We set up delivery services for campuses and town centres, one customer site at a time. We need a self-driving sidewalk delivery robot, to which we add our navigation software and the customer's colours.

1. Volume and cost: 50 a year. Aim for 14,000 euros each to build, and at most 45,000 euros for all tooling together.
2. Cargo: 60 kg and 300 litres, loaded from either side. A 600 x 400 x 320 mm crate must go in. It locks, opens remotely, and opens by key without power.
3. Size: 1,500 long, 800 wide and 1,300 mm high, for the site's gates and our vans. At most 180 kg empty, for our 250 kg tail lifts.
4. Driving: 12 km/h on the level. It climbs a 1 in 10 ramp, and stands on it with the power off.
5. It turns round on a path 1.8 m wide.
6. Energy: 8 hours on one charge at a mean draw of 296 W, on 48 V.
7. It carries our lidar: 103 mm base, four M5 threads on a 76 mm circle, fixed lead with M12 plug. Its view must be clear all round, down to 15 degrees below level.
8. Loads: 1,100 N backwards on one wheel at a kerb, 200 N forwards on the lidar's mount, 100 N at the edge of an open door, 600 N spread over the cargo floor.
9. It works all year in rain, spray and grit.
10. It stops at a button, and on touching someone with either end. Neither may depend on software.
11. The battery comes out without lifting the robot, and a dead robot can be pushed away.
12. The maker is a small-vehicle builder with machining, sheet-metal, welding and assembly shops. Outside suppliers offer castings, forgings, extrusions, moulded, formed and printed plastics, composites, rubber, gears, coatings and electronics.

## Design

## What the pavement asks

I budget 170 kg empty, so 230 kg laden: 230 x 9.81 / 4 = 564 N a wheel. A 1 in 10 ramp needs 225 N, and rolling about 45 N.

## Turning round in 1.8 m

The body is long for its width: the axles are 1,036 apart and the wheels 708.

| Layout | Result at the limits |
|---|---|
| Fixed wheels, skid steering | Tyres scrub sideways 518 from the middle but push only 354 from it. Turning on the spot takes about 53 N m a wheel, with the tyres spinning on the ground. |
| Front wheels steered, 60° lock | The outer front corner runs at 1.80 m radius: a 3.6 m circle. |
| Four steered wheels | All axles point at the middle at atan(518/328) = 58°. The corners sweep 1.63 m. |

Four steered wheels win, at the price of four steering heads. A driveshaft would have to bend 58°, beyond ordinary joints, so each wheel has its own gearless hub motor. The ramp takes 270 x 0.142 / 4 = 9.6 N m a wheel; the motor is rated at 14. At 280 rpm the 284 mm tyre runs at 15 km/h.

## A steering head over the tyre

The kingpin stands 26 mm from the tyre's middle, so the turning tyre sweeps only 148 mm about it and fits an arch of 156. A one-legged fork of 10 mm plate passes over the tyre.

- **Torque:** turning a standing tyre takes about 0.8 x 564 x 0.03 = 14 N m. A bought 11 N m servo gearmotor and a 24:48 spur pair give 21, and 55 at peak.
- **Holding:** with the wheel straight, the kerb load twists the kingpin with 1,100 x 0.026 = 29 N m. The servo's spring brake holds 0.32 x 100 = 32.
- **Kingpin:** at the 20 mm shoulder under the lower bearing, 1,100 x 179 / 785 = 251 MPa. Pre-hardened 42CrMo4 yields near 700. The shoulder is drawn sharp: it needs a radius, and a fatigue sum for repeated kerbs.
- **Bearings:** two 30204 taper rollers, preloaded by one nut.

## Wheels that stay upright

A single swing arm from the same inner pivot, 279 mm from the tyre's middle, would tilt wheel and steering axis by 6° at 30 mm of droop. Two equal wishbones keep the kingpin vertical. The 36 N/mm spring acts at 80 of the arm's 150, so the wheel sees 36 x (80/150)² = 10 N/mm and full cargo lowers the body 14 mm. Steel stops in the damper limit travel to 18 up and 30 down from half load, which protects the arch but leaves only about 11 of bump when laden.

## Where the lidar can see

On the crowned roof the lidar would see only about 9° down past the roof's edge. A post from there down to the chassis would cross the cargo bay. The mast therefore rises behind the bay and leans forward, which puts the lidar near the middle on a platform at 1,185. There the first obstacle is the mast's own knee behind it, about 18° down.

## A frame under two big doors

The doorways take nearly the whole length of the cargo box, so its sides end at the sill. I don't count on them: two 30 x 30 x 2 steel tubes carry the load. With 170 kg spread between the axles, each bends with 108 N m: 59 MPa, and about 65 at a battery screw's hole. S355 yields at 355; fatigue at holes and welds is still to be worked out.

A side-hinged door would reach some 1,130 from the robot's middle, across the path. An upward door reaches 652. It swings 80° on concealed gooseneck arms with two gas struts. At the open stop, 100 N at one end of its edge gives at most 48 N m in one 22 x 6 arm, or 99 MPa.

## Tooling for fifty a year

The outside needs nine large plastic shapes. Nine injection moulds would far exceed 45,000 euros, while nine forming tools fit if they average well under 5,000, as routing fixtures and welding jigs share the sum. The fairing and the bumper each serve twice, turned half round, which saves two more tools.

| Pieces | Material | Process, and what it asks |
|---|---|---|
| Rails, frames, towers, decks, forks | S355, mostly 1.5 to 4 mm | sawn, or laser-cut and folded; mostly welded; pin holes reamed after welding |
| Cargo box, wheel houses, door panels, mast | 5052, mostly 1 to 2 mm | laser-cut and folded; bends with a radius |
| Body panels, fairings, bumpers | ASA, about 3 mm | thermoformed and routed; draft, one wall thickness |
| Handles, fender liners, hub caps | PA12 | powder printed; undercuts are free |
| Bonded brackets | ASA | filament printed; solvent-bonds to the skin |
| Kingpins, axles, gears | 42CrMo4 | turned, milled, hobbed |
| Rims, hub covers, steering housings, wishbones | 6061-T6 | turned or milled; bearing seats cut with their spigots |
| Suspension pins | stainless 303 | turned |

Motors, servos, dampers, brakes, battery, drives, locks and sensors are bought.

## Stopping without software

Each contact of the stop button drops its own relay. The two relays in series feed all eight spring-applied brakes and the drives' safe-torque-off line. Safety edges behind the bumpers, along their feet and on the fender tips drop both relays too. A hand lever on each wheel brake frees its wheel on a dead robot; it also opens a switch that keeps the drives off.

## Cables and water

Hub and brake leads hang in a 200 mm loop between fork and tower, enough for full lock and bump. Harnesses run round the battery's ends, so it lifts straight out. Aluminium wheel houses and closed decks keep spray off the electronics, and the power units are sealed.

## Building and servicing

Weld and coat the chassis, then fit belly pan, drives and battery. Build hubs and steering heads on the bench and pin them to the towers. Electrics, cargo box, door frames, roof, mast, end panels, door skins, bumpers and fairings follow. The battery leaves through a hatch in the cargo floor; two people, one at each door, lift its 22 kg. The suspension pins in the towers draw out through plugged holes in the box's ends. A tyre comes off once the outer hub cover is removed.

## Check against the brief

| Target | Verdict |
|---|---|
| 14,000 euros; tooling 45,000 | Not costed, and two outdoor safety scanners will take a large share. Quotes for both sums are needed before release. Formed skins, shared shapes, folded sheet and printed small parts serve it. |
| 60 kg, 300 L, crate | Volume met: about 335 L before hinges and locks. Crate met: at 600 width the doorway is 398 high. Payload strength to be tested. |
| Locking | Met: motor-drawn latch, and a key that presses the bolt down. |
| 1,500 x 800 x 1,300 | Length met, 1,454. Height met only nominally: it is 1,285 at half load. The springs lift the empty body by 7.4, and by 5.4 more if the robot weighs only 148 kg: 1,298. The tolerances of springs, tyres and welded mast have to be added up; if they exceed the 2 mm left, the mast must be lowered. A platform at 1,200 would break the limit. Width not shown: 800 as drawn leaves nothing for tolerance, so arch lips and hub caps must move inward. The flat caps end 400 - 354 = 46 from the tyre's middle, level with the arch lips. Domed ones, 60.5 high, would make it 829. The boss under the cap ends at 42, which leaves room for a 2.5 wall and at most 1.5 of that move; for more, the wheels must move inward too. The short snap fingers are to be tested. |
| 180 kg empty | Estimated at 148 to 169, before scanners; to be weighed. |
| 12 km/h, 1 in 10 | Met: 15 km/h, 14 N m against 9.6. The wheel brakes hold 4 x 40 / 0.142 = 1,130 N against 225. |
| 1.8 m path | Met, 1.63 m. |
| 8 h at 296 W | Met when new and warm: 3,744 / 296 = 12.6 h, with the battery run flat. 2,400 Wh would last 8.1 h only when new and warm. If age and frost each take a fifth, it must hold 2,368 / (0.8 x 0.8) = 3,700 Wh. At the density of a common 2,400 Wh pack it would be 440 x 3,700 / 2,400 = 678 long, and the hatchway is 590. So it has 208 dense cells of 5 Ah, 13 in series and 16 abreast: 13 x 3.6 x 80 = 3,744 Wh. That is only 1% over, on guessed losses: the cells' data must confirm them, or the pack needs heating or more cells. Each is 21 across and 70 high; 11 rows of 19 places take 242 x 418, one layer in a case of 260 x 440. |
| Lidar view | Met, about 18° against 15, with the optics at 1,255; the buyer must confirm that height. Base, threads and M12 plug fit as drawn. |
| Kerb, 1,100 N | Kingpin and steering brake hold a single blow by calculation with the wheel straight. A steered wheel, axle, arms, fork and welds to be tested. At full lock the tyre meets the kerb 104 mm beside the kingpin and the brake slips, so the steering stop must bear 1,100 x 0.104 = 114 N m. A single key between kingpin and gear would be crushed: 11,400 N on 8 x 2.5 mm is 570 MPa. Two opposite keys halve that to 285, and drawn C45 yields above 400. The stop pin, 25 from the axis, bends with 4,560 N on 14 mm, or 650 MPa, which hardened steel bears; the lid and its dowels are to be tested. |
| Mount, 200 N | Mast sides about 32 MPa, where 5052-H32 yields near 190; rear deck and welds to be tested. |
| Door, 100 N | Arms at most 99 MPa, against 240 for 6061-T6; stops and hinge welds to be tested. |
| Floor, 600 N | Hatch 21 of the same 190 MPa over its 344 span, about 3 mm sag; to be tested with the chassis. |
| Rain and spray | To be tested. |
| Stop button | Met by the circuit; both channels to be proved on each robot. |
| Stop on contact | **Missed at speed.** The brakes slow it at 4.9 m/s². From 0.15 m/s it needs 2.3 mm, plus about 4.5 for an assumed 30 ms delay, of the tip and foot edges' 7. Down the ramp it brakes at only (1,130 - 225) / 230 = 3.9 m/s² and would need 2.9 + 4.5 = 7.4, so there it must creep at 0.14 m/s. Relays and brakes must be timed, and both speeds set by the result. Lidar and cameras must slow it before contact. As that is software, a safety-rated outdoor scanner at each end must drop both relays in time, and its field must shrink with safely measured speed, or the robot could not creep past a wall. Down the ramp from 12 km/h the brakes alone take 3.33² x 230 / (2 x (1,130 - 225)) = 1.4 m, and more on slippery ground. Where the scanners sit, how they see past the fenders and what measures the speed have to be worked out. At the height of its pivots the bumper cannot press the edge behind it, so a second edge runs along its foot, from 72 to 102 above the ground. Just above that one the bumper gives only 2 to 7 mm; a touch there is to be tested. Between each end of the foot edge and the tip edge beside it, 345 - 250 = 95 mm have no edge at that height: a low touch there may go unfelt, and is to be tested too. The end panels above the bumpers have no edge and need one, or someone leaning over is not felt. |
| Battery, pushing | Battery met. With its wheels straight, a dead robot can be pushed. **Missed** if it dies in a turn, as the steering brakes have no hand release. They need one, and how a hand reaches it behind the fenders has to be worked out; turning the wheels by hand through the gears is to be tested. |

## What the model still lacks

The two safety scanners, the safe measuring of speed that they need, the safety edges of the end panels and the hand release of the steering brakes are not in the model that follows. Nor are the kingpin's radius and the width's allowance for tolerance. All six hold up its release.

design.py (build123d, millimetres) builds the pieces and their assembly, and ends with product, the parts list, where each made piece names the folder of its shop programs. Its other words: bodies: what moves as one, the first standing still; joins: how the copies of a body hold; joints: a tree, each at 0 in the pose drawn; stops: copies that meet at the end of a range; loops: pins that close a linkage; couples: gears, screws, belts and cables; rolls: how it runs on the floor; springs: their two ends; cables: drawn only; order: each copy with the way it comes from, and how far; show: about six seconds of the product at work; along: threaded on before the wire is fixed; bends: pressed aside as the other moves; carries: the load of its use; yearly: how many are made in a year; spec: the ratings, loads, sizes and flows of such a product; drives: what moves each axis; tools: tool points with their payload. Part 1 of 5:

FILE: design.py
"""Sidewalk delivery robot with four steered and driven wheels. The front faces -y; +x is its left."""
import functools
import math

from build123d import *


# ---- Wheels
AXLE_Y, TRACK_X, TYRE_R, TYRE_W = 518, 354, 142, 84  # half wheelbase, half track
CAP_R, CAP_TOP, RING_R, RING_W = 106, 44.5, 71, 5  # hub cap and its ring, which ends level with the arch lips; heights count outward from the tyre's middle

# ---- Body
HALF, FRONT, REAR, CORNER = 348, 665, 683, 120  # plan at its widest
SIDE_R, END_R = 15000, 2500  # bulge of the sides and ends
ROOF_Z, ROOF_R, SHOULDER, DRAFT = 958, 10000, 95, 2
SKIN, GAP, SEAM, BOND = 3, 3, 0.6, 0.15  # formed wall, door gap, panel seam, glue line
ROOF_SKIN, AERIAL_PAD = 3.3, 0.19  # the shallow roof thins least; the aerial is bedded in sealant
WAIST_Z, TAPER_Z, BELT_Z, EAVE_Z, WAIST_DRAFT = 268, 345, 528, 828, 1.5  # lower edge, start of the rear overhang, two seams
GROOVES, GROOVE_W, GROOVE_D, SLIT_W = [508 + 101 * k for k in range(4)], 8, 1.2, 5
DOOR_Y, DOOR_Z, DOOR_X = 390, 477, 235  # half length, lower edge, upper edge
DOOR_FRONT_CUT, DOOR_REAR_CUT, DOOR_R, PANEL_TIP = (135, 110), (42, 42), 40, 326  # chamfers of the lower corners; the front panel reaches under one
PAD_Y, PAD_Z, PAD_X, PAD_BLEND, LENS_D = 110, 900, 355, 10, 14  # camera in the door's blister
HANDLE_Y, HANDLE_Z, HANDLE_W, HANDLE_H, HANDLE_LAP = 60, 546, 112, 50, 4
KEY_Y, KEY_Z, KEY_D, KEY_FLATS = 22, 554, 12, 10.6  # key cylinder in the handle's upper front corner, a 12 mm cam lock with two flats
LAP, LAP_T = 12, 2  # a strip laps so far each way behind the two seams
WHEEL_WELL = [(368, 230), (368, 300, 20), (445, 440, 20), (588, 440, 20), (615, 230)]  # behind each fender
LAMP_WINDOW = [(-338, 714, 2.2), (-318, 686, 8), (-141, 686, 20), (-84, 714, 2.2)]  # seen along the corner's diagonal
LAMP_BORDER = (3, 1.2, 2)  # width and depth of the step round the lens, and the radius of the lens' tips
LAMP_BOARD_AT, LAMP_U, LAMP_Z, LAMP_BOARD, LAMP_POSTS = 612, -225, 700, (110, 26), 92  # LED board behind the lens
LAMP_CUTS = [(177, 203, 312), (-456, -534, -632)]  # tip, heel and end of the window on the front, in x, and on the side, in y
SPINE_X, SPINE_Y, RIB_X, RIB_Y, RIB_H = 62, (-556, 555), 38, (-300, 210), 8  # roof spine and its raised strip
SLITS, SLIT = [(s * 50, y + 22 * k) for s in (1, -1) for y in (-225, 255) for k in (-1, 0, 1)], (14, 4.4)
AERIAL_Y, POD_Z, POD_CAMERA_Z, POD_SEAT, POD_HOLE, POD_SLOT = -500, 852, 905, -668, (-636, 20), (50, 3)
STOP_AT, PANEL_HOLE = (-165, 545), 22.8  # 22 mm control gear to IEC 60947-5-1
REAR_UNITS = [(190, 660), (-190, 660), (160, 566), (-160, 566), (0, 760)]  # x and z of the rear lamps, charge socket, key switch and rear camera

# ---- Fairings and bumpers
SKIRT_Z, SILL_Z, FENDER_Z = 68, 281, 455
FAIRING_X, FENDER_X, RIDGE_X, LIP_X, RIDGE_Y = 343, 380, 375, 400, 590  # inner edge, flat face, edge along the fender's tip, arch lip
ARCH_R, LIP_R, LIP_DRAFT, FAIRING_ROUND, FAIRING_BACK = 156, 165, 35, 20, FAIRING_X - 14
# Side view of the fairing's face: corner (y, z), its radius, and the draft of the edge that leaves it
FAIRING_EDGE = [(676, 0, 0, 4), (748, 262, 330, 4), (626, FENDER_Z - 1, 50, 4), (408, FENDER_Z - 1, 45, 42), (340, SILL_Z - 41, 55, 48)]
SCOOP = [(FENDER_X + 1, 212), (FENDER_X - 10, 126), (FENDER_X + 1, 73)]  # hollow along the sill
BUMPER_X, BUMPER_R = 296, 3500  # half width, bulge in plan
BUMPER_SECTION = [(675, 56), (700, 185), (627, 362)]  # y and z of three points on its middle section
BUMPER_TOP = [(BUMPER_X + 6, 333), (252, 319, 200), (170, 312, 400)]
BUMPER_LEDGE, BUMPER_GROOVE = (672, 295), (268, 10, 2.5)  # y and z of the crease under its top; x, half width and depth of the groove round each end
TIP_EDGE, TIP_EDGE_Z, TIP_LEAD = (30, 14), (80, 425), (320, 6)  # the band along each fender's tip is a safety edge; z and diameter of the hole for its lead
LINER_FOOT = 78  # above the skirt, so that the liner fits the printer
FOOT_EDGE, FOOT_LEAD = (250, 72, 102), (55, 686.5, 87)  # safety edge along the bumper's foot: half length, lower and upper edge; where its lead passes the skin
LINER_Z = [70, 130, 200, 270, 340, 400, 448]  # fender liner: its y at these heights, on the land for that edge and in two sections of its hollow flank
TIP_LAND = (686, 702.5, 712.5, 706.5, 684, 650, 610)
LINER_ROWS = [(RIDGE_X - 0.05, TIP_LAND), (RIDGE_X - TIP_EDGE[0], TIP_LAND), (329, (675, 681, 681, 673, 649, 617, 595)), (BUMPER_X + GAP, (667, 678, 678, 662, 622, 596, 584))]
BEAM, BEAM_X, BEAM_Y, BEAM_Z = 20, 290, 605, 300  # steel beam behind each bumper
EDGE, EDGE_PRELOAD, LUG_X, LINER_SCREW_X = (200, 40, 15), 0.5, 108, 280  # safety edge on the beam
# The bumper swings in about its foot. Its nose gives 8.5, of which 1 trips the edge
BUMPER_HINGE, BUMPER_SWING, BUMPER_RIB, EAR_X, EAR_T, EAR_R = (655, 80), 6, (82, 95), 81.5, 6, 10
STAY, STAY_X, STAY_Z, STAY_SCREW_X, TONGUE = (20, 15), (120, 298), 418, 288, (18, 12)  # steel stay of each fender, and the tongue that is screwed under it

# ---- Mast and lidar
MAST_X, MAST_Z, MAST_T, MAST_NOSE, MAST_SLOPE = 125, 1185, 43, -86, 33
MAST_FRONT, MAST_BACK, MAST_KNEE, MAST_SIDE, MAST_SKIN, MAST_COVER = 558, 662, 289, 5, 2, 1.5
MAST_SEAM, NOSE_SEAM = (2, 0.5), 1  # across the sides at knee and foot, and along the middle of the nose
MAST_BARS, MAST_BAR, MAST_HOLES = (30, 75, 180, 290), (20, 8), (-92, 0, 92)  # cross bars, measured down the slope
PLATFORM_BARS = (-55, 215)
MAST_WEB, MAST_WEB_TOP, MAST_WINDOWS = 1.5, 885, (570, 730)  # joins the legs inside the body
LIDAR_Y, LIDAR_D, PEDESTAL_D, PEDESTAL_H, LIDAR_TOP = 60, 112, 120, 50, 1285  # at half load; the empty body stands up to 13 higher
LIDAR_CAP, COWL_Y, COWL_W, COWL_H = 15, 80, 31, 36  # seam under the lidar's top; cowl over its lead, behind the pedestal
LIDAR_BASE_D, PEDESTAL_FLOOR, LIDAR_PCD, PEDESTAL_RELIEF, COWL_WALL, COWL_SCREW_Y = 103, 8, 76, 60, 2, 98
LEAD_Z, LEAD_BOOT, LEAD_SLOT, PLUG_HOLE = 26, (10, 8), 12, 20  # the lidar's fixed lead drops into a slot, and its plug through the skin
COUPLING, COUPLING_AT = (15, 90), (LIDAR_Y + 105, MAST_Z - 20)  # M12 plug and socket to IEC 61076-2-101, inside the platform

# ---- Hub motor, along its axle from the tyre's middle
RIM_D, RIM_HALF, RING_D, RIM_STEP_D = 203.2, 28, 182, 176  # bead seat of an 8 inch rim
STATOR_D, STATOR_BORE, STACK, TEETH, POLES = 166, 100, 30, 27, 30
COVER_D, COVER_T, SPIGOT, COVER_PCD = 216, 3, 2, 192
INNER_BEARING, OUTER_BEARING, SEAL = (20, 47, 14), (17, 40, 12), (30, 47, 7)  # 6204, 6203, DIN 3760
CARRIER_GRIP, CUP_GRIP, SEAT_GRIP = 0.06, 0.04, 0.02  # interference of the stator carrier, of a taper bearing's cup in aluminium (P7), and of the other seats (N7, m6)
DISC_D, DISC_T, DISC_AT, DISC_BORE, DISC_PCD = 140, 2, -50, 52, 62
SNAP_D, SNAP_GROOVE_D, SNAP_W, FINGERS, FINGER_GAP, PRY_NOTCH = 50, 47, 2.5, 8, 11, (12, 3)
AXLE_END, AXLE_FLATS, AXLE_BORE, CARRIER_SEAT, CARRIER_AT, LEAD_HOLE_AT = -98, 13, 8, 22, -8, -30
CARRIER_PCD, CARRIER_HOLE = 64, 25
KEY, KEYWAY_DEPTH = (6, 14), 3.5  # DIN 6885
LEG_X, FORK_T, FORK_W, FORK_Z, FORK_BEND = 272, 10, 80, 304, 20
CALIPER_Z, CALIPER_Y, FORK_WINDOW = 218, 20, (256, 24)
LOOP_X, LOOP_TOP, CLAMP_Z, CLAMP_SCREW_Z, WHEEL_LEADS = (228, 160), 246, 178, 196, [(0, 5.5), (14, 4)]  # service loop and its clamp; y and diameter of hub cable and brake lead

# ---- Steering head
KING_X, STEER, KING_FLANGE, KING_PCD = 328, 60, (56, 8), 44
HEAD_Z, HEAD_TOP, LID_T, HEAD_HALF, HEAD_BACK = 313, 386, 8, 43, 86
TAPER_BEARING, LOWER_CUP_Z, UPPER_CUP_Z = (20, 47, 15.25, 14, 12), 336.25, 340.75  # 30204: bore, outside, widths
MODULE, GEAR_TEETH, PINION_TEETH, GEAR_W, BACKLASH = 1.5, 48, 24, 18, 0.1
GEAR_Z = UPPER_CUP_Z + TAPER_BEARING[2]
CENTRES = MODULE * (GEAR_TEETH + PINION_TEETH) / 2
KING_TOP, GEAR_ROOM, PINION_ROOM, POCKET_Z, RELIEF = 384, 39.5, 22, 354, (-42, 346)
STOP_R, STOP_D, STOP_L = 25, 10, 30  # hardened pin to ISO 8734; it bears a kerb's load at full lock
SERVO_FLANGE, SERVO_SPIGOT, SERVO_PCD, SERVO_SHAFT = (60, 7), 50, 70, 14  # 60 mm servo flange
LID_SCREWS, LID_DOWELS = [(x, s * y) for x, y in ((33, 34), (-42, 36.5)) for s in (1, -1)], [(-76, s * 36) for s in (1, -1)]
ENCODER_Y, ENCODER_NOSE, ENCODER_GAP = 15, 16, 2
MAGNET, HOLDER, HOLDER_STEM = (6, 3), (10, 9), (6, 5)  # an aluminium holder keeps the diametral magnet 6 clear of the steel
CHEEK_T, CHEEK_THREAD, CHEEK_SCREWS = 8, 14, [(28, 326), (-28, 326), (-62, 364)]  # x from the kingpin, z
CHEEK_DOWEL, CHEEK_DOWELS = 6, [(12, 326), (-76, 362)]
LID_DOWEL, DOWEL_PLAY, DOWEL_SLOT = 4, 0.02, 1  # in lid and cheek the first dowel stands in a slot, so much longer than wide, and the second in a round hole

# ---- Suspension
PIVOT_X, ARM_L, ARM_Z, ARM_T, ARM_W, PRONG = 75, 150, (280, 375), 22, 83.6, 15.8
DAMPER_ON_ARM, DAMPER_L = 80, 165
BUMP, DROOP = 18, 30  # from half load to the damper's steel stops; there the tyre clears the arch by 7, and liner and bumper by 3, at any lock
STOP_SLEEVE_D, BUFFER_D, BUFFER_SQUEEZE = 17, 27, 4  # the rubber round the stop sleeve takes the last 7.5 of the bump
PIN_D, BUSH_D, PLATE = 12, 14, 4
SPRING_D, SPRING_WIRE, SPRING_SEATS = 42, 6, (25, 137)
ARM_RANGE = [-math.degrees(math.asin(DROOP / ARM_L)), math.degrees(math.asin(BUMP / ARM_L))]
DAMPER_X, DAMPER_TOP = PIVOT_X + DAMPER_ON_ARM, ARM_Z[0] + DAMPER_L
DAMPER_RANGE = [math.dist((DAMPER_ON_ARM * math.cos(math.radians(a)), DAMPER_ON_ARM * math.sin(math.radians(a))), (DAMPER_ON_ARM, DAMPER_L)) - DAMPER_L for a in ARM_RANGE[::-1]]

# ---- Chassis
SHEET, THIN, BELLY_Z, FLOOR_Z, DECK_Z = 3, 1.5, 85, 266, 465
RAIL, RAIL_WALL, RAIL_X, RAIL_Z, RAIL_Y, SKID_Y = 30, 2, 150, 115, 630, 316
FRAME_Y, FRAME_X, FRAME_LIP, HARNESS_HOLE = 352, 322, 33, (92, 205, 40)
FRAME_WING = [(390, 91, 3), (390, 150, 40), (374, 208, 40), (374, 260, 3)]  # closes the battery bay against the tyre's spray, 3 inside the fairing
BEARER, BEARER_X, RIVET_NUT, RIVET_HEAD = 20, 187, 7, (10, 1)
WEB_X, WEB_Z, WEB_HOLE, GUSSET = 56, (256, 398), 25, (60, 130, 12)  # the web wraps both pivots; base, height and tip of a gusset
BELLY_X, BELLY_END, BELLY_WINDOW = 362, (135, RAIL_Y), (100, 390, 580)  # half width and ends of the window that lets mud fall out under each axle
BELLY_SCREWS = [(x, s * y) for s in (1, -1) for y, row in ((332, (-290, -80, 80, 290)), (612, (-100, 100))) for x in row]
FLOOR_SCREWS = [(x, s * 373) for s in (1, -1) for x in (-290, 0, 290)]
HATCH_SCREWS, RIM_SCREWS = [[(s * x, y) for s in (1, -1) for y in (-280, 0, 280)] for x in (BEARER_X, 313)]
DECK_X, DECK_Y, DECK_HOLES = 202, (412, 642), [(s * 155, 440) for s in (1, -1)]
HOUSE_T, HOUSE_X, HOUSE_END, HOUSE_H, HOUSE_FALL, HOUSE_SCREWS = 1, (181, 204, 331), 647, 106, 3, [(190, y) for y in (422, 518, 632)]  # wheel house: x of its foot, wall and outer edge
FOOT_Y, FOOT_T, FOOT_WINDOW, FOOT_SCREWS = 640, 10, (50, 584, 624), [(x, y) for x in (-70, 70) for y in (582, 624)]
SILL_BRACKETS, SILL_SCREWS_X = (-270, 0, 270), 351

# ---- Cargo box and door fittings
BAY_Y, PAN_X, PAN_T, LINING, PAN_TOP, CEILING_Z, CEILING_X = 402, 328, 1.5, 1.5, 480, 934, 238
HATCH, HATCH_T, HATCHWAY, SIDE_HATCHWAY, GASKET_T, GASKET_SQUEEZE = (642, 630), 2.5, (344, 590), (204, 304), 1.5, 0.5
BULKHEAD_INSET, PIN_HOLE, GUTTER_X = 9, 20, 202
BLOCK_X, BLOCK_Z, ROOF_BLOCK_X, BLOCK = 292, (484, 586, 765), 100, (20, 36)
HINGE, DOOR_OPEN, NECK_R, NECK_W, NECK_ANGLE = (175, 922), 80, 95, 22, -100
HINGE_PLATE, HINGE_BOSS_D, HINGE_COLLAR, HINGE_SHIM, BOSS_D, STOP_ON_ARM = 6, 22, (28, 3), 2, 16, 66
DOOR_RIB_Y, DOOR_RIB_T, INNER_X, INNER_Z = 340, 6, 318, (503, 845)
DOOR_RAIL_T, DOOR_RAIL_Z, LOWER_RAIL_Y, PANEL_FOOT = 2, (516, 587), 230, 260
FLANGE_X, FLANGE_W, FLANGE_ARC, BEAD_W = 337, 20, (849, 90, 75), 14  # bonding flanges of the door's frame; start, radius and angle of their bend under the shoulder
STRUT_FOOT, STRUT_R, STRUT_ANGLE, STRUT_L, STRUT_STROKE, STRUT_EYE, STRUT_BOSS = (262, 673), 92, -72, 265, 100, 10, 16  # just past centre when shut, 3 short of its length when open
STRUT_HEAD = (HINGE[0] + STRUT_R * math.cos(math.radians(STRUT_ANGLE)), HINGE[1] + STRUT_R * math.sin(math.radians(STRUT_ANGLE)))
STRUT_Y = DOOR_RIB_Y + DOOR_RIB_T + STRUT_BOSS + STRUT_EYE / 2
FOAM, SQUEEZE, SEAL_EDGE, JAMB_Y, JAMB_Z, HEADER_Z = 8, 2.4, 3, 378, 612, 929  # square sponge strip, and how far it lies inside the door's edge
SEAT = SKIN + FOAM - SQUEEZE  # the seal's seat, under the outer surface
BOLT_X, BOLT, BOLT_THROW, LOCK_Z, LOCK_LEAD_Z, LOCK_SCREWS = 301, (18, 28), 12, (418, 493), 396, [(s * 40, 455) for s in (1, -1)]
BOLT_TOP, BOLT_STEP, BOLT_FLAT, BOLT_BEVEL = 511.5, (3, 4.5), 5, 30  # its step catches the door as soon as this touches its seal
STRIKE_T, STRIKE_X, STRIKE_Y, STRIKE_WINDOW, STRIKE_SET = 2, (284, 317), 39, 44, 2.5  # strike plate; its screws stand in slots
CAM_R, CAM_T, CAM_REST, CAM_TURN = 52, 3, 105, 90  # the key's cam; its angles count from hanging down
DUCT_X, DUCT_Z, DRAIN_X, DOOR_LEAD, LEAD_HOLE = 30, 938, (204, 224), (135, 872), 12

# ---- Electrics: place, size and screw pattern of each unit
BATTERY, BATTERY_SCREWS = (260, 440, 104, 207), [(a * RAIL_X, b * 150) for a in (1, -1) for b in (1, -1)]
PAST_BATTERY = (175, 232)  # cables keep outside this x or y, so that the battery lifts out
BATTERY_PLUGS, PLUG_H, BATTERY_HANDLE = [(148, y, 172) for y in (-40, 40, 110)], 12, (110, 200, 38)  # plus, minus, charge; span, y and height
DRIVES, DRIVE = [(a * 255, b * 215) for b in (-1, 1) for a in (1, -1)], (100, 160, 44)
DRIVE_PLUGS, CONVERTER_PLUGS = [(x, y) for y in (55, -55) for x in (-33, -11, 11, 33)], [(x, y) for y in (55, -55) for x in (-20, 20)]
CONVERTER_AT, CONVERTER = (-255, 0), (100, 160, 48)
CONTACTOR_AT, FUSE_AT, BUS_AT, SMALL_SCREWS = (260, -95), (260, -40), (260, 50), 76
CONTACTOR_H, FUSE_H, BUS_H, CONTACTOR_STUDS, FUSE_STUDS = 58, 26, 30, [(-13, 0), (13, 0), (0, -16)], [(-22, 0), (22, 0)]
BUS_STUDS = [(x, y) for y in (-42, 0, 42) for x in (-20, 0, 20)]
CHARGE_FUSE_AT, JUNCTION_AT, JUNCTION_STUDS = (260, 120), (-260, 107), [(20, -10), (-20, -10), (20, 10), (-20, 10), (0, 0)]
COMPUTER_AT, COMPUTER, COMPUTER_PLUGS = (-15, -505), (220, 160, 66), [(19 * (k - 4.5), 60) for k in range(10)]
ROUTER_AT, ROUTER, ROUTER_PLUG = (-15, -613), (130, 48, 60), (18, 8)
BOARD_AT, BOARD, BOARD_HOLES, BOARD_LIFT = (0, 486), (160, 100), [(a * 56, b * 44) for a in (1, -1) for b in (1, -1)], 9
CASE, CASE_WALL, CASE_LID, CASE_BASE, CASE_LID_SCREWS = (200, 120, 62), 3, 8, (224, 120), [(a * 92, b * 52) for a in (1, -1) for b in (1, -1)]  # the board's sealed box
ENTRIES = [(68, y, 32) for y in (-39, -13, 13, 39)] + [(56, y, 48) for y in (-26, 0, 26)]  # at each end: x and y of a socket, and the height of the cable entry in line with it
BOARD_PLUGS = {name: (s * x, y, z) for s, row in ((1, ["coil", "bus", "left lock", "front edge", "rear edge", "left lamp", "left tail"]),
                                                  (-1, ["supply", "brakes", "right lock", "key", "right lamp", "stop", "right tail"])) for name, (x, y, z) in zip(row, ENTRIES)}
SPEAKER_AT, SPEAKER = (145, -575), (56, 90, 40)
SOUND_HOLE = (SPEAKER_AT[0], SPEAKER_AT[1] - 8, 30)  # the speaker sounds down through the deck, ahead of the tower

LOW, HIGH = (Align.CENTER, Align.CENTER, Align.MIN), (Align.CENTER, Align.CENTER, Align.MAX)
SIDES = (1, -1)
PITCH = {3: 0.5, 4: 0.7, 5: 0.8, 6: 1, 8: 1.25}
CLEAR = {3: 3.4, 4: 4.5, 5: 5.5, 6: 6.6, 8: 9}
CLINCH = {4: (5.4, 7.9, 2), 5: (6.4, 8.7, 2), 6: (8.7, 11, 4)}  # self-clinching nuts: hole, body and height


# ================================================================ Sketch helpers
def tan(degrees):
    return math.tan(math.radians(degrees))


def cos(degrees):
    return math.cos(math.radians(degrees))


def polar(r, degrees, about=(0, 0)):
    return about[0] + r * cos(degrees), about[1] + r * cos(90 - degrees)


def circle_of(pcd, count, start=0):
    return [polar(pcd / 2, start + 360 * k / count) for k in range(count)]


def unit_screws(size, at=(0, 0)):
    """The four holes in the base flange of a boxed unit."""
    return [(at[0] + a * (size[0] / 2 - 6), at[1] + b * (size[1] / 2 - 6)) for a in SIDES for b in SIDES]


def pair_screws(at=(0, 0)):
    return [(at[0] + s * SMALL_SCREWS / 2, at[1]) for s in SIDES]


def outline(*points):
    """A face through corners (x, y) or (x, y, radius)."""
    with BuildSketch() as sketch:
        Polygon(*[p[:2] for p in points], align=None)
        for p in points:
            if len(p) > 2 and p[2]:
                fillet(sketch.vertices().sort_by_distance((*p[:2], 0))[0], p[2])
    face = sketch.face()
    return face if face.normal_at().Z > 0 else -face


def mirrored(points):
    """Half an outline, completed across its second axis."""
    return [*points, *[(-p[0], *p[1:]) for p in points[::-1]]]


def strip(thickness, *points):
    """The section of a bent sheet along its middle line; a bend is (x, y, inside radius)."""
    ways = [(Vector(*b[:2]) - Vector(*a[:2])).normalized() for a, b in zip(points, points[1:])]
    edges = {1: [], -1: []}
    for p, before, after in zip(points, [ways[0], *ways], [*ways, ways[-1]]):
        across = Vector(-(before + after).Y, (before + after).X) / (1 + before.dot(after)) * thickness / 2
        for s in SIDES:
            radius = p[2] + thickness * (s * before.cross(after).Z < 0) if len(p) > 2 else 0
            edges[s].append((p[0] + s * across.X, p[1] + s * across.Y, radius))
    return outline(*edges[1], *edges[-1][::-1])


def box(x0, x1, y0, y1, z0, z1):
    return Solid.make_box(abs(x1 - x0), abs(y1 - y0), abs(z1 - z0), Plane((min(x0, x1), min(y0, y1), min(z0, z1))))


def prism(plane, face, start, end):
    return Solid.extrude(plane.offset(start) * face, plane.z_dir * (end - start))


def rounded(u0, u1, v0, v1, r):
    return outline((u0, v0, r), (u1, v0, r), (u1, v1, r), (u0, v1, r))


def tube_section(wide, high, thickness, corner):
    with BuildSketch() as section:
        RectangleRounded(wide, high, corner)
        RectangleRounded(wide - 2 * thickness, high - 2 * thickness, corner - thickness, mode=Mode.SUBTRACT)
    return section.face()


def turned(*points):
    """A body of revolution about z through (radius, z) or (radius, z, corner radius)."""
    return Solid.revolve(Plane.XZ * outline(*points), 360, Axis.Z)


def tapped(d, depth):
    """A blind tapped hole below z = 0: the thread, and the tap drill three pitches deeper."""
    core, floor = (d - PITCH[d]) / 2, -depth - 3 * PITCH[d]
    return turned((0, 0), (d / 2, 0), (d / 2, -depth), (core, -depth), (core, floor), (0, floor - core * tan(20)))


def facing(point, way, x_dir=None):
    """A place whose z points this way."""
    return Plane(point, x_dir=x_dir, z_dir=way).location


# ================================================================ Body shape
def plan(z, side, front, rear):
    """The body's outline at height z, set in by so much at the sides, the front and the rear."""
    corner, side_r, points = CORNER - side, SIDE_R - side, []
    side_centre = Vector(HALF - SIDE_R, 0, z)
    for way, end, end_r in ((-1, FRONT - front, END_R - front), (1, REAR - rear, END_R - side)):
        end_centre = Vector(0, way * (end - end_r), z)
        between, a, b = end_centre - side_centre, side_r - corner, end_r - corner
        along, u = (a * a - b * b + between.length ** 2) / (2 * between.length), between.normalized()
        centre = side_centre + u * along + Vector(-u.Y, u.X) * way * math.sqrt(a * a - along * along)
        to_side, to_end = (centre - side_centre).normalized(), (centre - end_centre).normalized()
        points.append([Vector(0, way * end, z), centre + to_end * corner, centre + (to_side + to_end).normalized() * corner, centre + to_side * corner])
    left = [*points[0][1:], Vector(HALF - side, 0, z), *points[1][:0:-1]]
    ring = [*left, points[1][0], *[Vector(-p.X, p.Y, z) for p in left[::-1]], points[0][0], left[0]]
    return Face(Wire([Edge.make_three_point_arc(*ring[k:k + 3]) for k in range(0, 16, 2)]))


def taper(z):
    return max(BELT_Z - z, 0) * tan(WAIST_DRAFT)


def wall_section(z, inset, groove=0):
    overhang = (REAR - FRONT) * min(max((BELT_Z - z) / (BELT_Z - TAPER_Z), 0), 1)
    return plan(z, inset + taper(z) + groove, inset + taper(z) + groove, inset + taper(z) + overhang)


def wall_x(y, z, inset=0):
    return HALF - SIDE_R + math.sqrt((SIDE_R - inset - taper(z)) ** 2 - y * y)


def roof_z(x, y, inset=0):
    return ROOF_Z - ROOF_R + math.sqrt((ROOF_R - inset) ** 2 - x * x - y * y)


def on_roof(x, y, inset=0):
    return facing((x, y, roof_z(x, y, inset)), (x, y, roof_z(x, y) - ROOF_Z + ROOF_R), (1, 0, -x / ROOF_R))


def on_rear(x, z):
    depth = math.sqrt(END_R ** 2 - x * x)
    return facing((x, REAR - END_R + depth, z), (x, depth, 0), (0, 0, 1))


@functools.cache
def wall(inset, z0, z1, grooves=True):
    """The body between two heights below the eave; its grooves fade out round the rear corners."""
    rows = [(TAPER_Z, 0), (BELT_Z, 0), *[(z + k * GROOVE_W / 2, 0 if k else GROOVE_D) for z in GROOVES * grooves for k in (-1, 0, 1)]]
    with BuildPart() as body:
        loft([wall_section(z, inset, groove) for z, groove in sorted([(z0, 0), (z1, 0), *[row for row in rows if z0 < row[0] < z1]])], ruled=True)
    return body.part


def crown(inset):
    return Pos(0, 0, ROOF_Z - ROOF_R) * Rot(0, 90, 0) * Solid.make_sphere(ROOF_R - inset)


@functools.cache
def dome(inset):
    """The body above the eave: drafted walls, a ball crown and a round shoulder."""
    with BuildPart() as body:
        extrude(wall_section(EAVE_Z, inset), ROOF_Z - EAVE_Z + 20, dir=(0, 0, 1), taper=DRAFT)
        add(crown(inset), mode=Mode.INTERSECT)
        fillet(body.faces().sort_by(Axis.Z)[-1].edges(), SHOULDER - inset)
    return body.part


def hoop(y, inset, z0):
    """The body's cross section at y, from z0 up, in x and z."""
    side = wall_x(y, EAVE_Z, inset)
    edge = side - (ROOF_Z - EAVE_Z) * tan(DRAFT)
    with BuildSketch() as sketch:
        add(outline(*mirrored([(side, z0), (side, EAVE_Z), (edge, ROOF_Z)])))
        with Locations((0, ROOF_Z - ROOF_R)):
            Circle(math.sqrt((ROOF_R - inset) ** 2 - y * y), mode=Mode.INTERSECT)
        fillet(sketch.vertices().filter_by(lambda v: v.Y > EAVE_Z + 1), SHOULDER - inset)
    return sketch.face()


# ================================================================ Body panels: ASA, thermoformed and routed
def door_outline(grow=0, rear_cut=DOOR_REAR_CUT):
    corners = []
    for way, (long, high) in ((-1, DOOR_FRONT_CUT), (1, rear_cut)):
        slope = math.degrees(math.atan2(high, long))
        corners += [(way * (DOOR_Y + grow), ROOF_Z + 40), (way * (DOOR_Y + grow), DOOR_Z + high - grow * tan(45 - slope / 2), DOOR_R + grow),
                    (way * (DOOR_Y - long + grow * tan(slope / 2)), DOOR_Z - grow, DOOR_R + grow)][::-way]
    return outline(*corners)


def roof_openings(r=3.5):
    """The two doorways and the opening for the mast, in plan."""
    doorways = [outline((s * 400, -DOOR_Y - GAP), (s * (DOOR_X - GAP), -DOOR_Y - GAP, r), (s * (DOOR_X - GAP), DOOR_Y + GAP, r), (s * 400, DOOR_Y + GAP)) for s in SIDES]
    return [*doorways, outline(*mirrored([(MAST_X + 2, MAST_FRONT - 2, r), (MAST_X + 2, MAST_BACK + 2, r)]))]


def roof_holes():
    return [(*STOP_AT, PANEL_HOLE), (0, AERIAL_Y, 13), (0, *POD_HOLE)]


def make_roof():
    with BuildPart() as roof:
        add(dome(0))
        add(dome(ROOF_SKIN), mode=Mode.SUBTRACT)
        for opening in roof_openings():
            add(prism(Plane.XY, opening, EAVE_Z - 1, ROOF_Z + 1), mode=Mode.SUBTRACT)
        for x, y, d in roof_holes():
            with Locations((x, y, EAVE_Z)):
                Cylinder(d / 2, 200, align=LOW, mode=Mode.SUBTRACT)
    return roof.part


def end_panel(way, start):
    with BuildPart() as panel:
        add(wall(0, BELT_Z + SEAM, EAVE_Z - SEAM))
        add(wall(SKIN, BELT_Z, EAVE_Z), mode=Mode.SUBTRACT)
        add(box(-400, 400, way * start, way * 750, 0, ROOF_Z), mode=Mode.INTERSECT)
    return panel.part


LAMP_PLANE = Plane((0, 0, 0), x_dir=(1, 1, 0), z_dir=(1, -1, 0))  # looks along the left front corner's diagonal


def lamp_window(s, from_front):
    """The part of a lamp's window that is cut from the front, in x and z, or from the side, in y and z."""
    (tip, heel, end), (_, high, _), (_, low, _) = LAMP_CUTS[not from_front], *LAMP_WINDOW[:2]
    return outline(*[(s * u, z, r) for u, z, r in ((tip, high, 2.1), (heel, low, 8), (end, low, 6.5), (end, high, 6.5))])


def make_front_panel():
    with BuildPart() as panel:
        add(end_panel(-1, PANEL_TIP))
        add([prism(Plane.XZ, lamp_window(s, True), 560, 700) for s in SIDES], mode=Mode.SUBTRACT)
        for cut in (door_outline(GAP), lamp_window(1, False)):
            add([prism(Plane.YZ, cut, s * 250, s * 400) for s in SIDES], mode=Mode.SUBTRACT)
    return panel.part


def rear_holes():
    return [on_rear(*at) * Pos(0, 0, -SKIN / 2) for at in REAR_UNITS]


def make_rear_panel():
    with BuildPart() as panel:
        add(end_panel(1, DOOR_Y + GAP))
        with Locations(*[facing(place.position, (0, 1, 0)) for place in rear_holes()]):
            Cylinder(PANEL_HOLE / 2, 20, mode=Mode.SUBTRACT)
    return panel.part


def slit_floor():
    # The lowest groove is sawn, as the waist could not leave its tool with it
    return plan(0, *[taper(GROOVES[0]) + GROOVE_D] * 2, 0)


def wheel_well(end):
    return outline(*[(end * y, *rest) for y, *rest in WHEEL_WELL])


def bumper_opening():
    """The waist ends a gap above the bumper's lip, which swings in under it; in x and z."""
    (x, z), (x0, z0, _), _ = BUMPER_TOP
    end = BUMPER_X + 30
    return outline(*mirrored([(end, WAIST_Z - 10), (end, z + GAP + (end - x) * (z - z0) / (x - x0)), *[(x, z + GAP, r) for x, z, r in BUMPER_TOP[1:]]]))


def make_waist():
    with BuildPart() as waist:
        add(wall(0, WAIST_Z, BELT_Z, False))
        add(wall(SKIN, WAIST_Z - 1, BELT_Z + 1, False), mode=Mode.SUBTRACT)
        with BuildSketch(Plane.XY.offset(GROOVES[0])):
            Rectangle(800, 1500)
            add(slit_floor(), mode=Mode.SUBTRACT)
        extrude(amount=SLIT_W / 2, both=True, mode=Mode.SUBTRACT)
        for cut in (door_outline(GAP), wheel_well(1), wheel_well(-1)):
            add(prism(Plane.YZ, cut, -400, 400), mode=Mode.SUBTRACT)
        add([prism(Plane.XZ, bumper_opening(), s * AXLE_Y, s * 750) for s in SIDES], mode=Mode.SUBTRACT)
    return waist.part


def lap_strip(seam, way):
    """Bonded inside the waist's or the roof's edge."""
    inset = (SKIN if seam == BELT_Z else ROOF_SKIN) + BOND
    with BuildPart() as lap:
        for depth, mode in ((inset, Mode.ADD), (inset + LAP_T, Mode.SUBTRACT)):
            loft([wall_section(z, depth + max(z - EAVE_Z, 0) * tan(DRAFT)) for z in (seam - LAP, seam, seam + LAP)], ruled=True, mode=mode)
        add(box(-400, 400, way * (BAY_Y + 4), way * 750, 0, ROOF_Z), mode=Mode.INTERSECT)
    return lap.part


def blister(inset):
    """The camera blister on the door's shoulder: a faceted block with round edges."""
    facets = [((PAD_X, 0, 923), (0.25, 0, 1)), ((PAD_X, 0, 878), (1, 0, -0.33)), ((PAD_X, PAD_Y + 66, 0), (0.9, 1, 0)),
              ((PAD_X, PAD_Y - 62, 0), (1, -0.15, 0)), ((PAD_X - 20, PAD_Y - 195, 0), (0.9, -1, 0))]
    with BuildPart() as pad:
        add(box(280, PAD_X - inset, PAD_Y - 330, PAD_Y + 220, 820 + inset, 960))
        for point, normal in facets:
            split(bisect_by=Plane(point, z_dir=normal).offset(-inset), keep=Keep.BOTTOM)
        fillet(pad.edges().filter_by(lambda e: e.bounding_box().max.X > 281), 9 - inset)
    return pad.part


@functools.cache
def door_body(inset):
    with BuildPart() as body:
        add(wall(inset, DOOR_Z - 10 - inset, EAVE_Z))
        add(dome(inset))
        add(blister(inset))
        fillet(body.edges(Select.NEW), PAD_BLEND + inset)
    return body.part


def handle_face(inset, r):
    return rounded(HANDLE_Y - HANDLE_W / 2 + inset, HANDLE_Y + HANDLE_W / 2 - inset, HANDLE_Z - HANDLE_H / 2 + inset, HANDLE_Z + HANDLE_H / 2 - inset, r)


def handle_window():
    return handle_face(-0.5, 6.5)


@functools.cache
def make_left_door():
    with BuildPart() as door:
        add(door_body(0))
        add(prism(Plane.YZ, door_outline(), DOOR_X, 450), mode=Mode.INTERSECT)
        add(door_body(SKIN), mode=Mode.SUBTRACT)
        add(prism(Plane.YZ, handle_window(), 300, 400), mode=Mode.SUBTRACT)
        with Locations(facing((PAD_X, PAD_Y, PAD_Z), (1, 0, 0))):
            Cylinder(LENS_D / 2, 16, mode=Mode.SUBTRACT)
    return door.part


def make_right_door():
    with BuildPart() as door:
        add(make_left_door().mirror(Plane.YZ))
    return door.part


def fairing_side(x, inset):
    """Corners of the fairing's side view at x, half of it."""
    lines = [((0, 0), (1, 0))]
    for a, b in zip(FAIRING_EDGE, [*FAIRING_EDGE[1:], (0, FAIRING_EDGE[-1][1])]):
        u = Vector(b[0] - a[0], b[1] - a[1]).normalized()
        out = (FENDER_X - x) * tan(a[3]) - inset / cos(a[3])
        lines.append(((a[0] + u.Y * out, a[1] - u.X * out), (u.X, u.Y)))
    corners = []
    for (p, u), (q, v) in zip(lines, lines[1:]):
        k = ((q[0] - p[0]) * v[1] - (q[1] - p[1]) * v[0]) / (u[0] * v[1] - u[1] * v[0])
        corners.append((p[0] + k * u[0], p[1] + k * u[1]))
    return corners


def arch(y, r):
    with BuildSketch() as sketch:
        with Locations((y, TYRE_R - 200)):
            SlotCenterToCenter(400, 2 * r, rotation=90)
    return sketch.face()


def arch_lip(y, inset):
    foot = LIP_R + (LIP_X - FAIRING_BACK) * tan(LIP_DRAFT) - inset / cos(LIP_DRAFT)
    with BuildPart() as lip:
        extrude(Plane.YZ.offset(FAIRING_BACK) * arch(y, foot), LIP_X - FAIRING_BACK - inset, dir=(1, 0, 0), taper=LIP_DRAFT)
        fillet(lip.faces().sort_by(Axis.X)[-1].edges(), 8 - inset)
        add(box(300, 450, -800, 800, 20, 600), mode=Mode.INTERSECT)
    return lip.part


@functools.cache
def fairing_body(inset):
    x0, x1 = FAIRING_BACK, FENDER_X - inset
    with BuildPart() as body:
        loft([Plane.YZ.offset(x) * outline(*mirrored(fairing_side(x, inset))) for x in (x0, x1)], ruled=True)
        for (y, z), (_, _, radius, _), convex in zip(fairing_side((x0 + x1) / 2, inset)[1:], FAIRING_EDGE[1:], (1, 1, 1, -1)):
            fillet([body.edges().sort_by_distance(((x0 + x1) / 2, s * y, z))[0] for s in SIDES], radius - convex * inset)
        fillet(body.faces().sort_by(Axis.X)[-1].edges().filter_by(lambda e: e.center().Z > 10), FAIRING_ROUND - inset)
        add(prism(Plane.XZ, outline(*[(x - inset, z) for x, z in SCOOP], (420, SCOOP[-1][1]), (420, SCOOP[0][1])), -AXLE_Y, AXLE_Y), mode=Mode.SUBTRACT)
        add([arch_lip(s * AXLE_Y, inset) for s in SIDES])
    return body.part


def make_fairing():
    with BuildPart() as fairing:
        add(fairing_body(0))
        add(box(FAIRING_X, 450, -800, 800, SKIRT_Z, 600), mode=Mode.INTERSECT)
        add(fairing_body(SKIN), mode=Mode.SUBTRACT)
        for s in SIDES:
            add(prism(Plane.YZ, arch(s * AXLE_Y, ARCH_R), 300, 450), mode=Mode.SUBTRACT)
            add(box(300, RIDGE_X, s * RIDGE_Y, s * 800, 0, 600), mode=Mode.SUBTRACT)
    return fairing.part


@functools.cache
def bumper_body(inset):
    """A barrel with round, grooved ends and a ledge along its top; it faces +y."""
    arc, centre, (x, wide, deep) = Edge.make_three_point_arc(*[(0, y, z) for y, z in BUMPER_SECTION]), BUMPER_SECTION[1][0] - BUMPER_R, BUMPER_GROOVE
    r = arc.radius - inset
    with BuildPart() as body:
        with BuildSketch(Plane.YZ):
            with Locations(Location((arc.arc_center.Y, arc.arc_center.Z), 180)):
                Circle(r)
        revolve(axis=Axis((0, centre, 0), (0, 0, 1)))
        add(prism(Plane.XY, outline(*mirrored([(BUMPER_X + 11 - inset + (650 - y) * tan(3), y) for y in (0, 800)])), -400, 800), mode=Mode.INTERSECT)
        fillet(body.faces().filter_by(GeomType.PLANE).edges(), 24 - inset)
        add(box(-400, 400, 500, 750, -150, 500), mode=Mode.INTERSECT)
        with Locations(*[Pos(0, centre) * Rot(0, 0, s * math.degrees(x / BUMPER_R)) * Pos(0, arc.arc_center.Y - centre, arc.arc_center.Z) * Rot(0, 90, 0) for s in SIDES]):
            add(turned((r - deep, 0), (r + deep, -2 * wide), (r + deep, 2 * wide)), mode=Mode.SUBTRACT)
        split(bisect_by=Plane((0, *BUMPER_LEDGE), z_dir=(0, 1, 1)).offset(-inset), keep=Keep.BOTTOM)
    return body.part


def make_bumper():
    with BuildPart() as bumper:
        add(bumper_body(0))
        add(box(-BUMPER_X, BUMPER_X, 590, 750, SKIRT_Z, 400), mode=Mode.INTERSECT)
        add(prism(Plane.XZ, outline(*mirrored([(BUMPER_X + 6, 0), *BUMPER_TOP])), -750, -590), mode=Mode.INTERSECT)
        add(bumper_body(SKIN), mode=Mode.SUBTRACT)
        x, y, z = FOOT_LEAD
        add(box(x - 3, x + 3, y - 25, y + 15, SKIRT_Z - 1, z + 3), mode=Mode.SUBTRACT)  # notch for the foot edge's lead
    return bumper.part


def spine_body(inset):
    """The roof's crown with the spine's raised strip; inset 0 lies on the roof."""
    flank = inset / cos(45)
    with BuildPart() as strip_:
        loft([Plane.XY.offset(ROOF_Z + h) * outline(*mirrored([(RIB_X - h - flank, RIB_Y[1] - h - flank), (RIB_X - h - flank, RIB_Y[0] + 70), (RIB_X - 12 - h - flank, RIB_Y[0] + h + flank)])) for h in (-10, 16)], ruled=True)
        add(crown(inset - RIB_H), mode=Mode.INTERSECT)
    with BuildPart() as body:
        add(box(-SPINE_X - 20, SPINE_X + 20, SPINE_Y[0] - 20, SPINE_Y[1] + 20, ROOF_Z - 30, ROOF_Z + 30))
        add(crown(inset), mode=Mode.INTERSECT)
        add(strip_.part)
    return body.part


def make_spine():
    with BuildPart() as spine:
        add(spine_body(-BOND - SKIN))
        add(box(-SPINE_X, SPINE_X, *SPINE_Y, ROOF_Z - 25, ROOF_Z + 25), mode=Mode.INTERSECT)
        add(spine_body(-BOND), mode=Mode.SUBTRACT)
        with BuildSketch(Plane.XY.offset(ROOF_Z)):
            with Locations(*SLITS):
                SlotOverall(*SLIT, rotation=90)
            with Locations((0, AERIAL_Y)):
                Circle(6.5)
        extrude(amount=25, both=True, mode=Mode.SUBTRACT)
    return spine.part


# ================================================================ Printed trim
def pod_body(inset):
    """The nose of the spine; its sections are (z, y at its middle, y at its sides)."""
    rows, half = [(POD_Z, -670, -668), (POD_Z + 10, -670, -668), (POD_Z + 16, -686, -672), (ROOF_Z, -664, -632)], SPINE_X - inset
    sections = []
    for z, middle, side in rows:
        corners = [(half, side + inset, z), (half, SPINE_Y[0] - SEAM - inset, z), (-half, SPINE_Y[0] - SEAM - inset, z), (-half, side + inset, z)]
        sections.append(Face(Wire([*Wire.make_polygon(corners, close=False).edges(), Edge.make_three_point_arc(corners[3], (0, middle + inset, z), corners[0])])))
    with BuildPart() as body:
        loft(sections[2 * bool(inset):], ruled=True)
        add(crown(inset - BOND - SKIN), mode=Mode.INTERSECT)
    return body.part


def make_pod():
    with BuildPart() as pod:
        add(pod_body(0))
        fillet(pod.faces().sort_by(Axis.Z)[-1].edges().sort_by(Axis.Y)[0], 7)
        add(pod_body(SKIN), mode=Mode.SUBTRACT)
        add(prism(Plane.XZ, rounded(-SPINE_X - 0.5, SPINE_X + 0.5, POD_Z - 0.5, ROOF_Z + 30, 9), 500, 700), mode=Mode.INTERSECT)  # round corners of the chin
        with Locations(facing((0, POD_SEAT, POD_CAMERA_Z), (0, -1, 0))):
            Cylinder(11, 7, align=(Align.CENTER, Align.CENTER, Align.MIN))  # seat of the camera
            Cylinder(LENS_D / 2, 30, mode=Mode.SUBTRACT)
        with BuildSketch(Plane.XZ.offset(-POD_SEAT)):
            with Locations((0, POD_Z + 6)):
                SlotOverall(*POD_SLOT)  # in the chin
        extrude(amount=10, mode=Mode.SUBTRACT)
        add(dome(-BOND), mode=Mode.SUBTRACT)
    return pod.part


def liner_curve(x, row, back=0):
    return Edge.make_spline([Vector(x, y - back, z) for y, z in zip(row, LINER_Z)])


def on_tip(z):
    """Where the middle of the land passes this height, as a part of its length."""
    curve = liner_curve(0, TIP_LAND)
    return min((k / 200 for k in range(201)), key=lambda t: abs((curve @ t).Z - z))


TIP_X, TIP_PATH = RIDGE_X - TIP_EDGE[0] / 2, liner_curve(0, TIP_LAND).trim(*[on_tip(z) for z in TIP_EDGE_Z])
TIP_PORT = next(facing(curve @ t, Vector(curve % t).cross(Vector(1, 0, 0)), (1, 0, 0)) for curve, t in [(liner_curve(TIP_X, TIP_LAND), on_tip(TIP_LEAD[0]))])


@functools.cache
def liner_body(inset):
    """A flat land and a hollow flank; the inside lies so many walls aside and behind at each section."""
    sections = []
    for (x, row), (aside, behind) in zip(LINER_ROWS, ((0.3, 1.2), (0.9, 1.2), (0.6, 1.2), (-0.3, 1.3))):
        curve = liner_curve(x + aside * inset, row, behind * inset)
        back = Wire.make_polygon([curve @ 1, *[((curve @ 0).X, 560 - inset, z) for z in (LINER_Z[-1], LINER_Z[0])], curve @ 0], close=False)
        sections.append(Wire([curve, *back.edges()]))
    return Solid.make_loft(sections[:2]) + Solid.make_loft(sections[1:])

@functools.cache
def make_liner_a():
    """Closes the fender's tip toward the body and the bumper, and carries the tip's safety edge; its spigot is screwed into the end of the bumper's beam."""
    half, x = BEAM / 2 - THIN - 0.3, LINER_ROWS[-1][0]
    with BuildPart() as liner:
        add(liner_body(0))
        add(box(280, 400, 578, 800, LINER_FOOT, LINER_Z[-1] - 0.5), mode=Mode.INTERSECT)
        with BuildPart():  # above the edge, a cap carries the fender's round top on
            add(fairing_body(0) & box(FAIRING_X, RIDGE_X - 0.2, RIDGE_Y, 800, SILL_Z, 600))
            split(bisect_by=Plane(TIP_PATH @ 1, z_dir=TIP_PATH % 1).offset(0.5), keep=Keep.TOP)
        add(liner_body(SKIN) & box(280, 400, 500, 800, 0, LINER_Z[-1] - SKIN), mode=Mode.SUBTRACT)
        add(box(FAIRING_X - 1, 400, 500, RIDGE_Y + 1, 0, 600), mode=Mode.SUBTRACT)
        add(wall(-1.5, 330, LINER_Z[-1] + 5, False), mode=Mode.SUBTRACT)
        add(box(x + 1, x + 8, BEAM_Y, 720, BEAM_Z - half, BEAM_Z + half) & liner_body(1))
        with Locations(TIP_PORT):
            Cylinder(TIP_LEAD[1] / 2, 4 * SKIN, mode=Mode.SUBTRACT)
        with BuildPart() as spigot:
            add(prism(Plane.YZ, rounded(BEAM_Y - half, BEAM_Y + half, BEAM_Z - half, BEAM_Z + half, 2), LINER_SCREW_X - 9, x + 8))
            chamfer(spigot.faces().sort_by(Axis.X)[0].edges(), 1)
            with Locations(facing((LINER_SCREW_X, BEAM_Y, BEAM_Z - half), (0, 0, -1))):
                CounterSinkHole(1.7, 2.2, BEAM)
    return liner.part.solids().sort_by(SortBy.VOLUME)[-1]


def make_liner_b():
    with BuildPart() as liner:
        add(make_liner_a().mirror(Plane.XZ))
    return liner.part


@functools.cache
def make_left_lamp():
    """A tinted lens that fills the window, with a gluing flange and two posts for the LED board."""
    low, high, u0, u1 = LAMP_Z - 22, LAMP_Z + 22, LAMP_WINDOW[0][0] - 2, LAMP_WINDOW[-1][0] + 2
    window = outline(*LAMP_WINDOW)
    with BuildPart() as lamp:
        add(wall(0.3, low - 1, high + 1, False))
        add(prism(LAMP_PLANE, Face(window.outer_wire().offset_2d(-0.5 - LAMP_BORDER[0] - LAMP_BORDER[2]).offset_2d(LAMP_BORDER[2])), 500, 700), mode=Mode.INTERSECT)
        add(wall(0.3 + LAMP_BORDER[1], low - 1, high + 1, False) & prism(LAMP_PLANE, Face(window.outer_wire().offset_2d(-0.5)), 500, 700))
        add(wall(SKIN + BOND, low - 1, high + 1) & prism(LAMP_PLANE, outline((u0, low), (u1, low), (u1, high), (u0, high)), 500, 700))
        add(wall(7, low - 2, high + 2, False), mode=Mode.SUBTRACT)
        with Locations(*[LAMP_PLANE.location * Pos(LAMP_U + s * LAMP_POSTS / 2, LAMP_Z, LAMP_BOARD_AT) for s in SIDES]):
            Cylinder(3.5, 27, align=LOW)
            Cylinder(1.25, 12, align=LOW, mode=Mode.SUBTRACT)
    return lamp.part


def make_right_lamp():
    with BuildPart() as lamp:
        add(make_left_lamp().mirror(Plane.YZ))
    return lamp.part


HANDLE_X, HANDLE_SCREW_Y = wall_x(HANDLE_Y, HANDLE_Z), 2 * HANDLE_Y - KEY_Y


def barrel_section(play=0):
    """The key cylinder's double D; its flats lie along x."""
    with BuildSketch() as section:
        Circle(KEY_D / 2 + play)
        Rectangle(2 * KEY_D, KEY_FLATS + 2 * play, mode=Mode.INTERSECT)
    return section.face()


def barrel_hole(play, s=1):
    """In y and z. The flats keep the barrel from turning, and set the cam's rest and stops."""
    return Pos(s * KEY_Y, KEY_Z) * Rot(0, 0, -90 - s * (CAM_REST - CAM_TURN / 2)) * barrel_section(play)


@functools.cache
def make_left_handle():
    """A frame with a grip across its top, over a finger pocket. The key cylinder and a screw draw its two feet onto the door's inner wall; the skin lies on its flange."""
    face, floor, reach, middle = HANDLE_X + 2, HANDLE_X - 21, HANDLE_W / 2 - HANDLE_LAP - 3, HANDLE_Z - 1
    low, high, grip = HANDLE_Z - HANDLE_H / 2 + HANDLE_LAP + 3, HANDLE_Z + HANDLE_H / 2 - HANDLE_LAP - 3, KEY_Y + 10
    with BuildPart() as handle:
        add(prism(Plane.YZ, handle_face(-HANDLE_LAP, 10), HANDLE_X - SKIN - 3, face))
        add(wall(SKIN + BOND, HANDLE_Z - HANDLE_H, HANDLE_Z + HANDLE_H, False), mode=Mode.INTERSECT)
        add(prism(Plane.YZ, handle_face(0, 6), HANDLE_X - SKIN - 3, face))
        chamfer(handle.faces().sort_by(Axis.X)[-1].edges(), 0.8)
        add(prism(Plane.YZ, handle_face(HANDLE_LAP, 4), floor - 2.5, face))
        with Locations(*[facing((INNER_X, y, KEY_Z), (1, 0, 0)) for y in (KEY_Y, HANDLE_SCREW_Y)]):
            Cylinder(9, floor - INNER_X, align=LOW)
        add(prism(Plane.YZ, handle_face(HANDLE_LAP + 1, 3), face - 1, face), mode=Mode.SUBTRACT)
        add(prism(Plane.YZ, rounded(HANDLE_Y - reach, HANDLE_Y + reach, low, middle, 2), floor, face), mode=Mode.SUBTRACT)
        add(prism(Plane.YZ, rounded(grip, 2 * HANDLE_Y - grip, middle - 4, high, 2), floor, face - 7), mode=Mode.SUBTRACT)
        add(prism(Plane.YZ, outline((grip + 8, middle, 1), (HANDLE_Y + reach, middle, 1), (HANDLE_Y + reach, high, 2), (grip, high, 1)), face - 1, face + 0.5))
        add(prism(Plane.YZ, barrel_hole(0.2), INNER_X, face), mode=Mode.SUBTRACT)
        with Locations(facing((INNER_X, HANDLE_SCREW_Y, KEY_Z), (-1, 0, 0))):
            CounterSinkHole(1.7, 2.2, 17)
    return handle.part


def make_handle():
    """The right door's."""
    with BuildPart() as handle:
        add(make_left_handle().mirror(Plane.YZ))
    return handle.part


def make_wall_block():
    """Bonded inside a panel, screwed to a bulkhead."""
    deep, high = BLOCK
    near, far = [wall_x(BAY_Y + PAN_T + y, BELT_Z, SKIN + BOND) - BLOCK_X for y in (0, deep)]
    with BuildPart() as block:
        with BuildSketch():
            Polygon((-8, 0), (near, 0), (far, deep), (near - 5, deep), (7, deep - 4), (-8, deep - 4), align=None)
        extrude(amount=high / 2, both=True)
        with BuildSketch(Plane.XZ):
            Polygon((-9, 8), (-9, high), (near - 5, high), (near - 5, high / 2), (7, 8), align=None)
            mirror(about=Plane.XZ)
        extrude(amount=-deep, mode=Mode.SUBTRACT)
        with Locations(facing((0, 0, 0), (0, -1, 0))):
            CounterSinkHole(1.7, 2.2, deep)
    return block.part


def make_sill_bracket():
    """A rib bonded inside the sill."""
    inside = [(x - SKIN - BOND, z) for x, z in SCOOP]
    face = lambda z, a, b: (a[0] + (b[0] - a[0]) * (z - a[1]) / (b[1] - a[1]), z)
    with BuildPart() as bracket:
        with BuildSketch(Plane.XZ):
            add(outline((SILL_SCREWS_X - 8, BELLY_Z), face(BELLY_Z, *inside[1:]), inside[1], face(200, *inside[:2]), (366, 200), (SILL_SCREWS_X - 8, BELLY_Z + 18, 0)))
        extrude(amount=20, both=True)
        add(box(330, 363, -17, 17, BELLY_Z + 16, 220), mode=Mode.SUBTRACT)
        with Locations(*[facing((SILL_SCREWS_X, s * 9, BELLY_Z), (0, 0, -1)) for s in SIDES]):
            CounterSinkHole(1.7, 2.2, 17)
    return bracket.part


def make_fender_bracket():
    """Bonded into the fender's upper edge."""
    (wide, thick), top, face = TONGUE, STAY_Z - RIVET_HEAD[1], FENDER_X - SKIN - BOND
    with BuildPart() as bracket:
        with BuildSketch(Plane.XZ):
            add(outline((STAY_SCREW_X - 10, top - thick), (STAY_SCREW_X + 52, top - thick, 30), (face - 6, top - 36), (face, top - 36), (face, FENDER_Z + 10), (FAIRING_X + 2, FENDER_Z + 10),
                        (FAIRING_X + 2, top + 14), (STAY_X[1] + 4, top), (STAY_SCREW_X - 10, top)))
        extrude(amount=wide / 2, both=True)
        add(Pos(0, -AXLE_Y - STAY_Y) * (fairing_body(SKIN + BOND) + box(0, FAIRING_BACK + 1, 0, 700, 0, FENDER_Z)), mode=Mode.INTERSECT)
        with BuildSketch(Plane.XY.offset(top)):
            with Locations((STAY_SCREW_X, 0)):
                SlotCenterToCenter(4, CLEAR[5], rotation=90)
        extrude(amount=-thick, mode=Mode.SUBTRACT)
    return bracket.part


def before_swing(y, z):
    """Where the point of the bumper rests that comes to (y, z) at the end of its swing."""
    arm = Vector(y, z) - Vector(*BUMPER_HINGE)
    return polar(arm.length, math.degrees(math.atan2(arm.Y, arm.X)) - BUMPER_SWING, BUMPER_HINGE)


@functools.cache
def bumper_rib():
    """One of two ribs bonded inside the bumper: it turns on a pivot and presses on the safety edge. The edge holds its slotted lug out against a screw head under the beam;
    after the edge's overtravel, its shoulder lands on the beam."""
    (y, z), (near, far), face = BUMPER_HINGE, BUMPER_RIB, BEAM_Y + BEAM / 2
    pad, top, under = face + EDGE[1] - EDGE_PRELOAD, BEAM_Z + 8, BEAM_Z - BEAM / 2 - RIVET_HEAD[1] - 0.5
    heel, foot, slot = y - EAR_R - 1, z - EAR_R - 1, before_swing(BEAM_Y, under)[0] - BEAM_Y + 1
    with BuildPart() as bracket:
        add(prism(Plane.YZ, outline((heel, foot, 6), (710, foot), (710, top), (pad, top), (pad, 230, 40), (665, 150, 80), (heel, z + 20, 20)), near, far))
        add(prism(Plane.YZ, outline((BEAM_Y - 11, under), (710, under), (710, under - 55), (face + 10, under - 9), (BEAM_Y - 11, under - 6)), near, LUG_X + 11))
        add(prism(Plane.YZ, outline(before_swing(face, under - 6), (710, under - 1), (710, top), before_swing(face, top - 3)), EDGE[0] / 2 + 2, LUG_X + 11))
        add(bumper_body(SKIN + BOND), mode=Mode.INTERSECT)
        with Locations(facing((far, y, z), (1, 0, 0))):
            CounterSinkHole(4.2, 4.7, far - near, 90)
        with BuildSketch(Plane.XY.offset(under)):
            with Locations((LUG_X, BEAM_Y + 0.25 + slot / 2)):
                SlotCenterToCenter(slot, 9, rotation=90)
        extrude(amount=-15, mode=Mode.SUBTRACT)
    return bracket.part


RIB_UPRIGHT = [Rot(0, s * 90, 0) for s in SIDES]  # each rib is drawn lying on its inner side, as it is printed


def make_bumper_bracket():
    with BuildPart() as bracket:
        add(RIB_UPRIGHT[0].inverse() * bumper_rib())
    return bracket.part


def make_bumper_bracket_b():
    with BuildPart() as bracket:
        add(make_bumper_bracket().mirror(Plane.YZ))
    return bracket.part


def make_lead_clamp():
    """Screwed to the fork."""
    x, (_, (far, _)) = LOOP_X[0], WHEEL_LEADS
    with BuildPart() as clamp:
        with BuildSketch(Plane.XY.offset(CLAMP_Z)):
            add(outline((LEG_X, -7), (LEG_X, 7), (x + 7, 7, 3), (x + 7, far + 6, 2), (x - 4, far + 6, 2), (x - 4, -7, 2)))
            for y, d in WHEEL_LEADS:
                with Locations((x, y)):
                    Circle(d / 2, mode=Mode.SUBTRACT)
                    Rectangle(6, d - 1, align=(Align.MAX, Align.CENTER), mode=Mode.SUBTRACT)
        extrude(amount=7, both=True)
        add(box(LEG_X - 7, LEG_X, -7, 7, CLAMP_Z, CLAMP_SCREW_Z + 7))
        with Locations(facing((LEG_X, 0, CLAMP_SCREW_Z), (1, 0, 0))):
            Hole(CLEAR[5] / 2, 7)
    return clamp.part
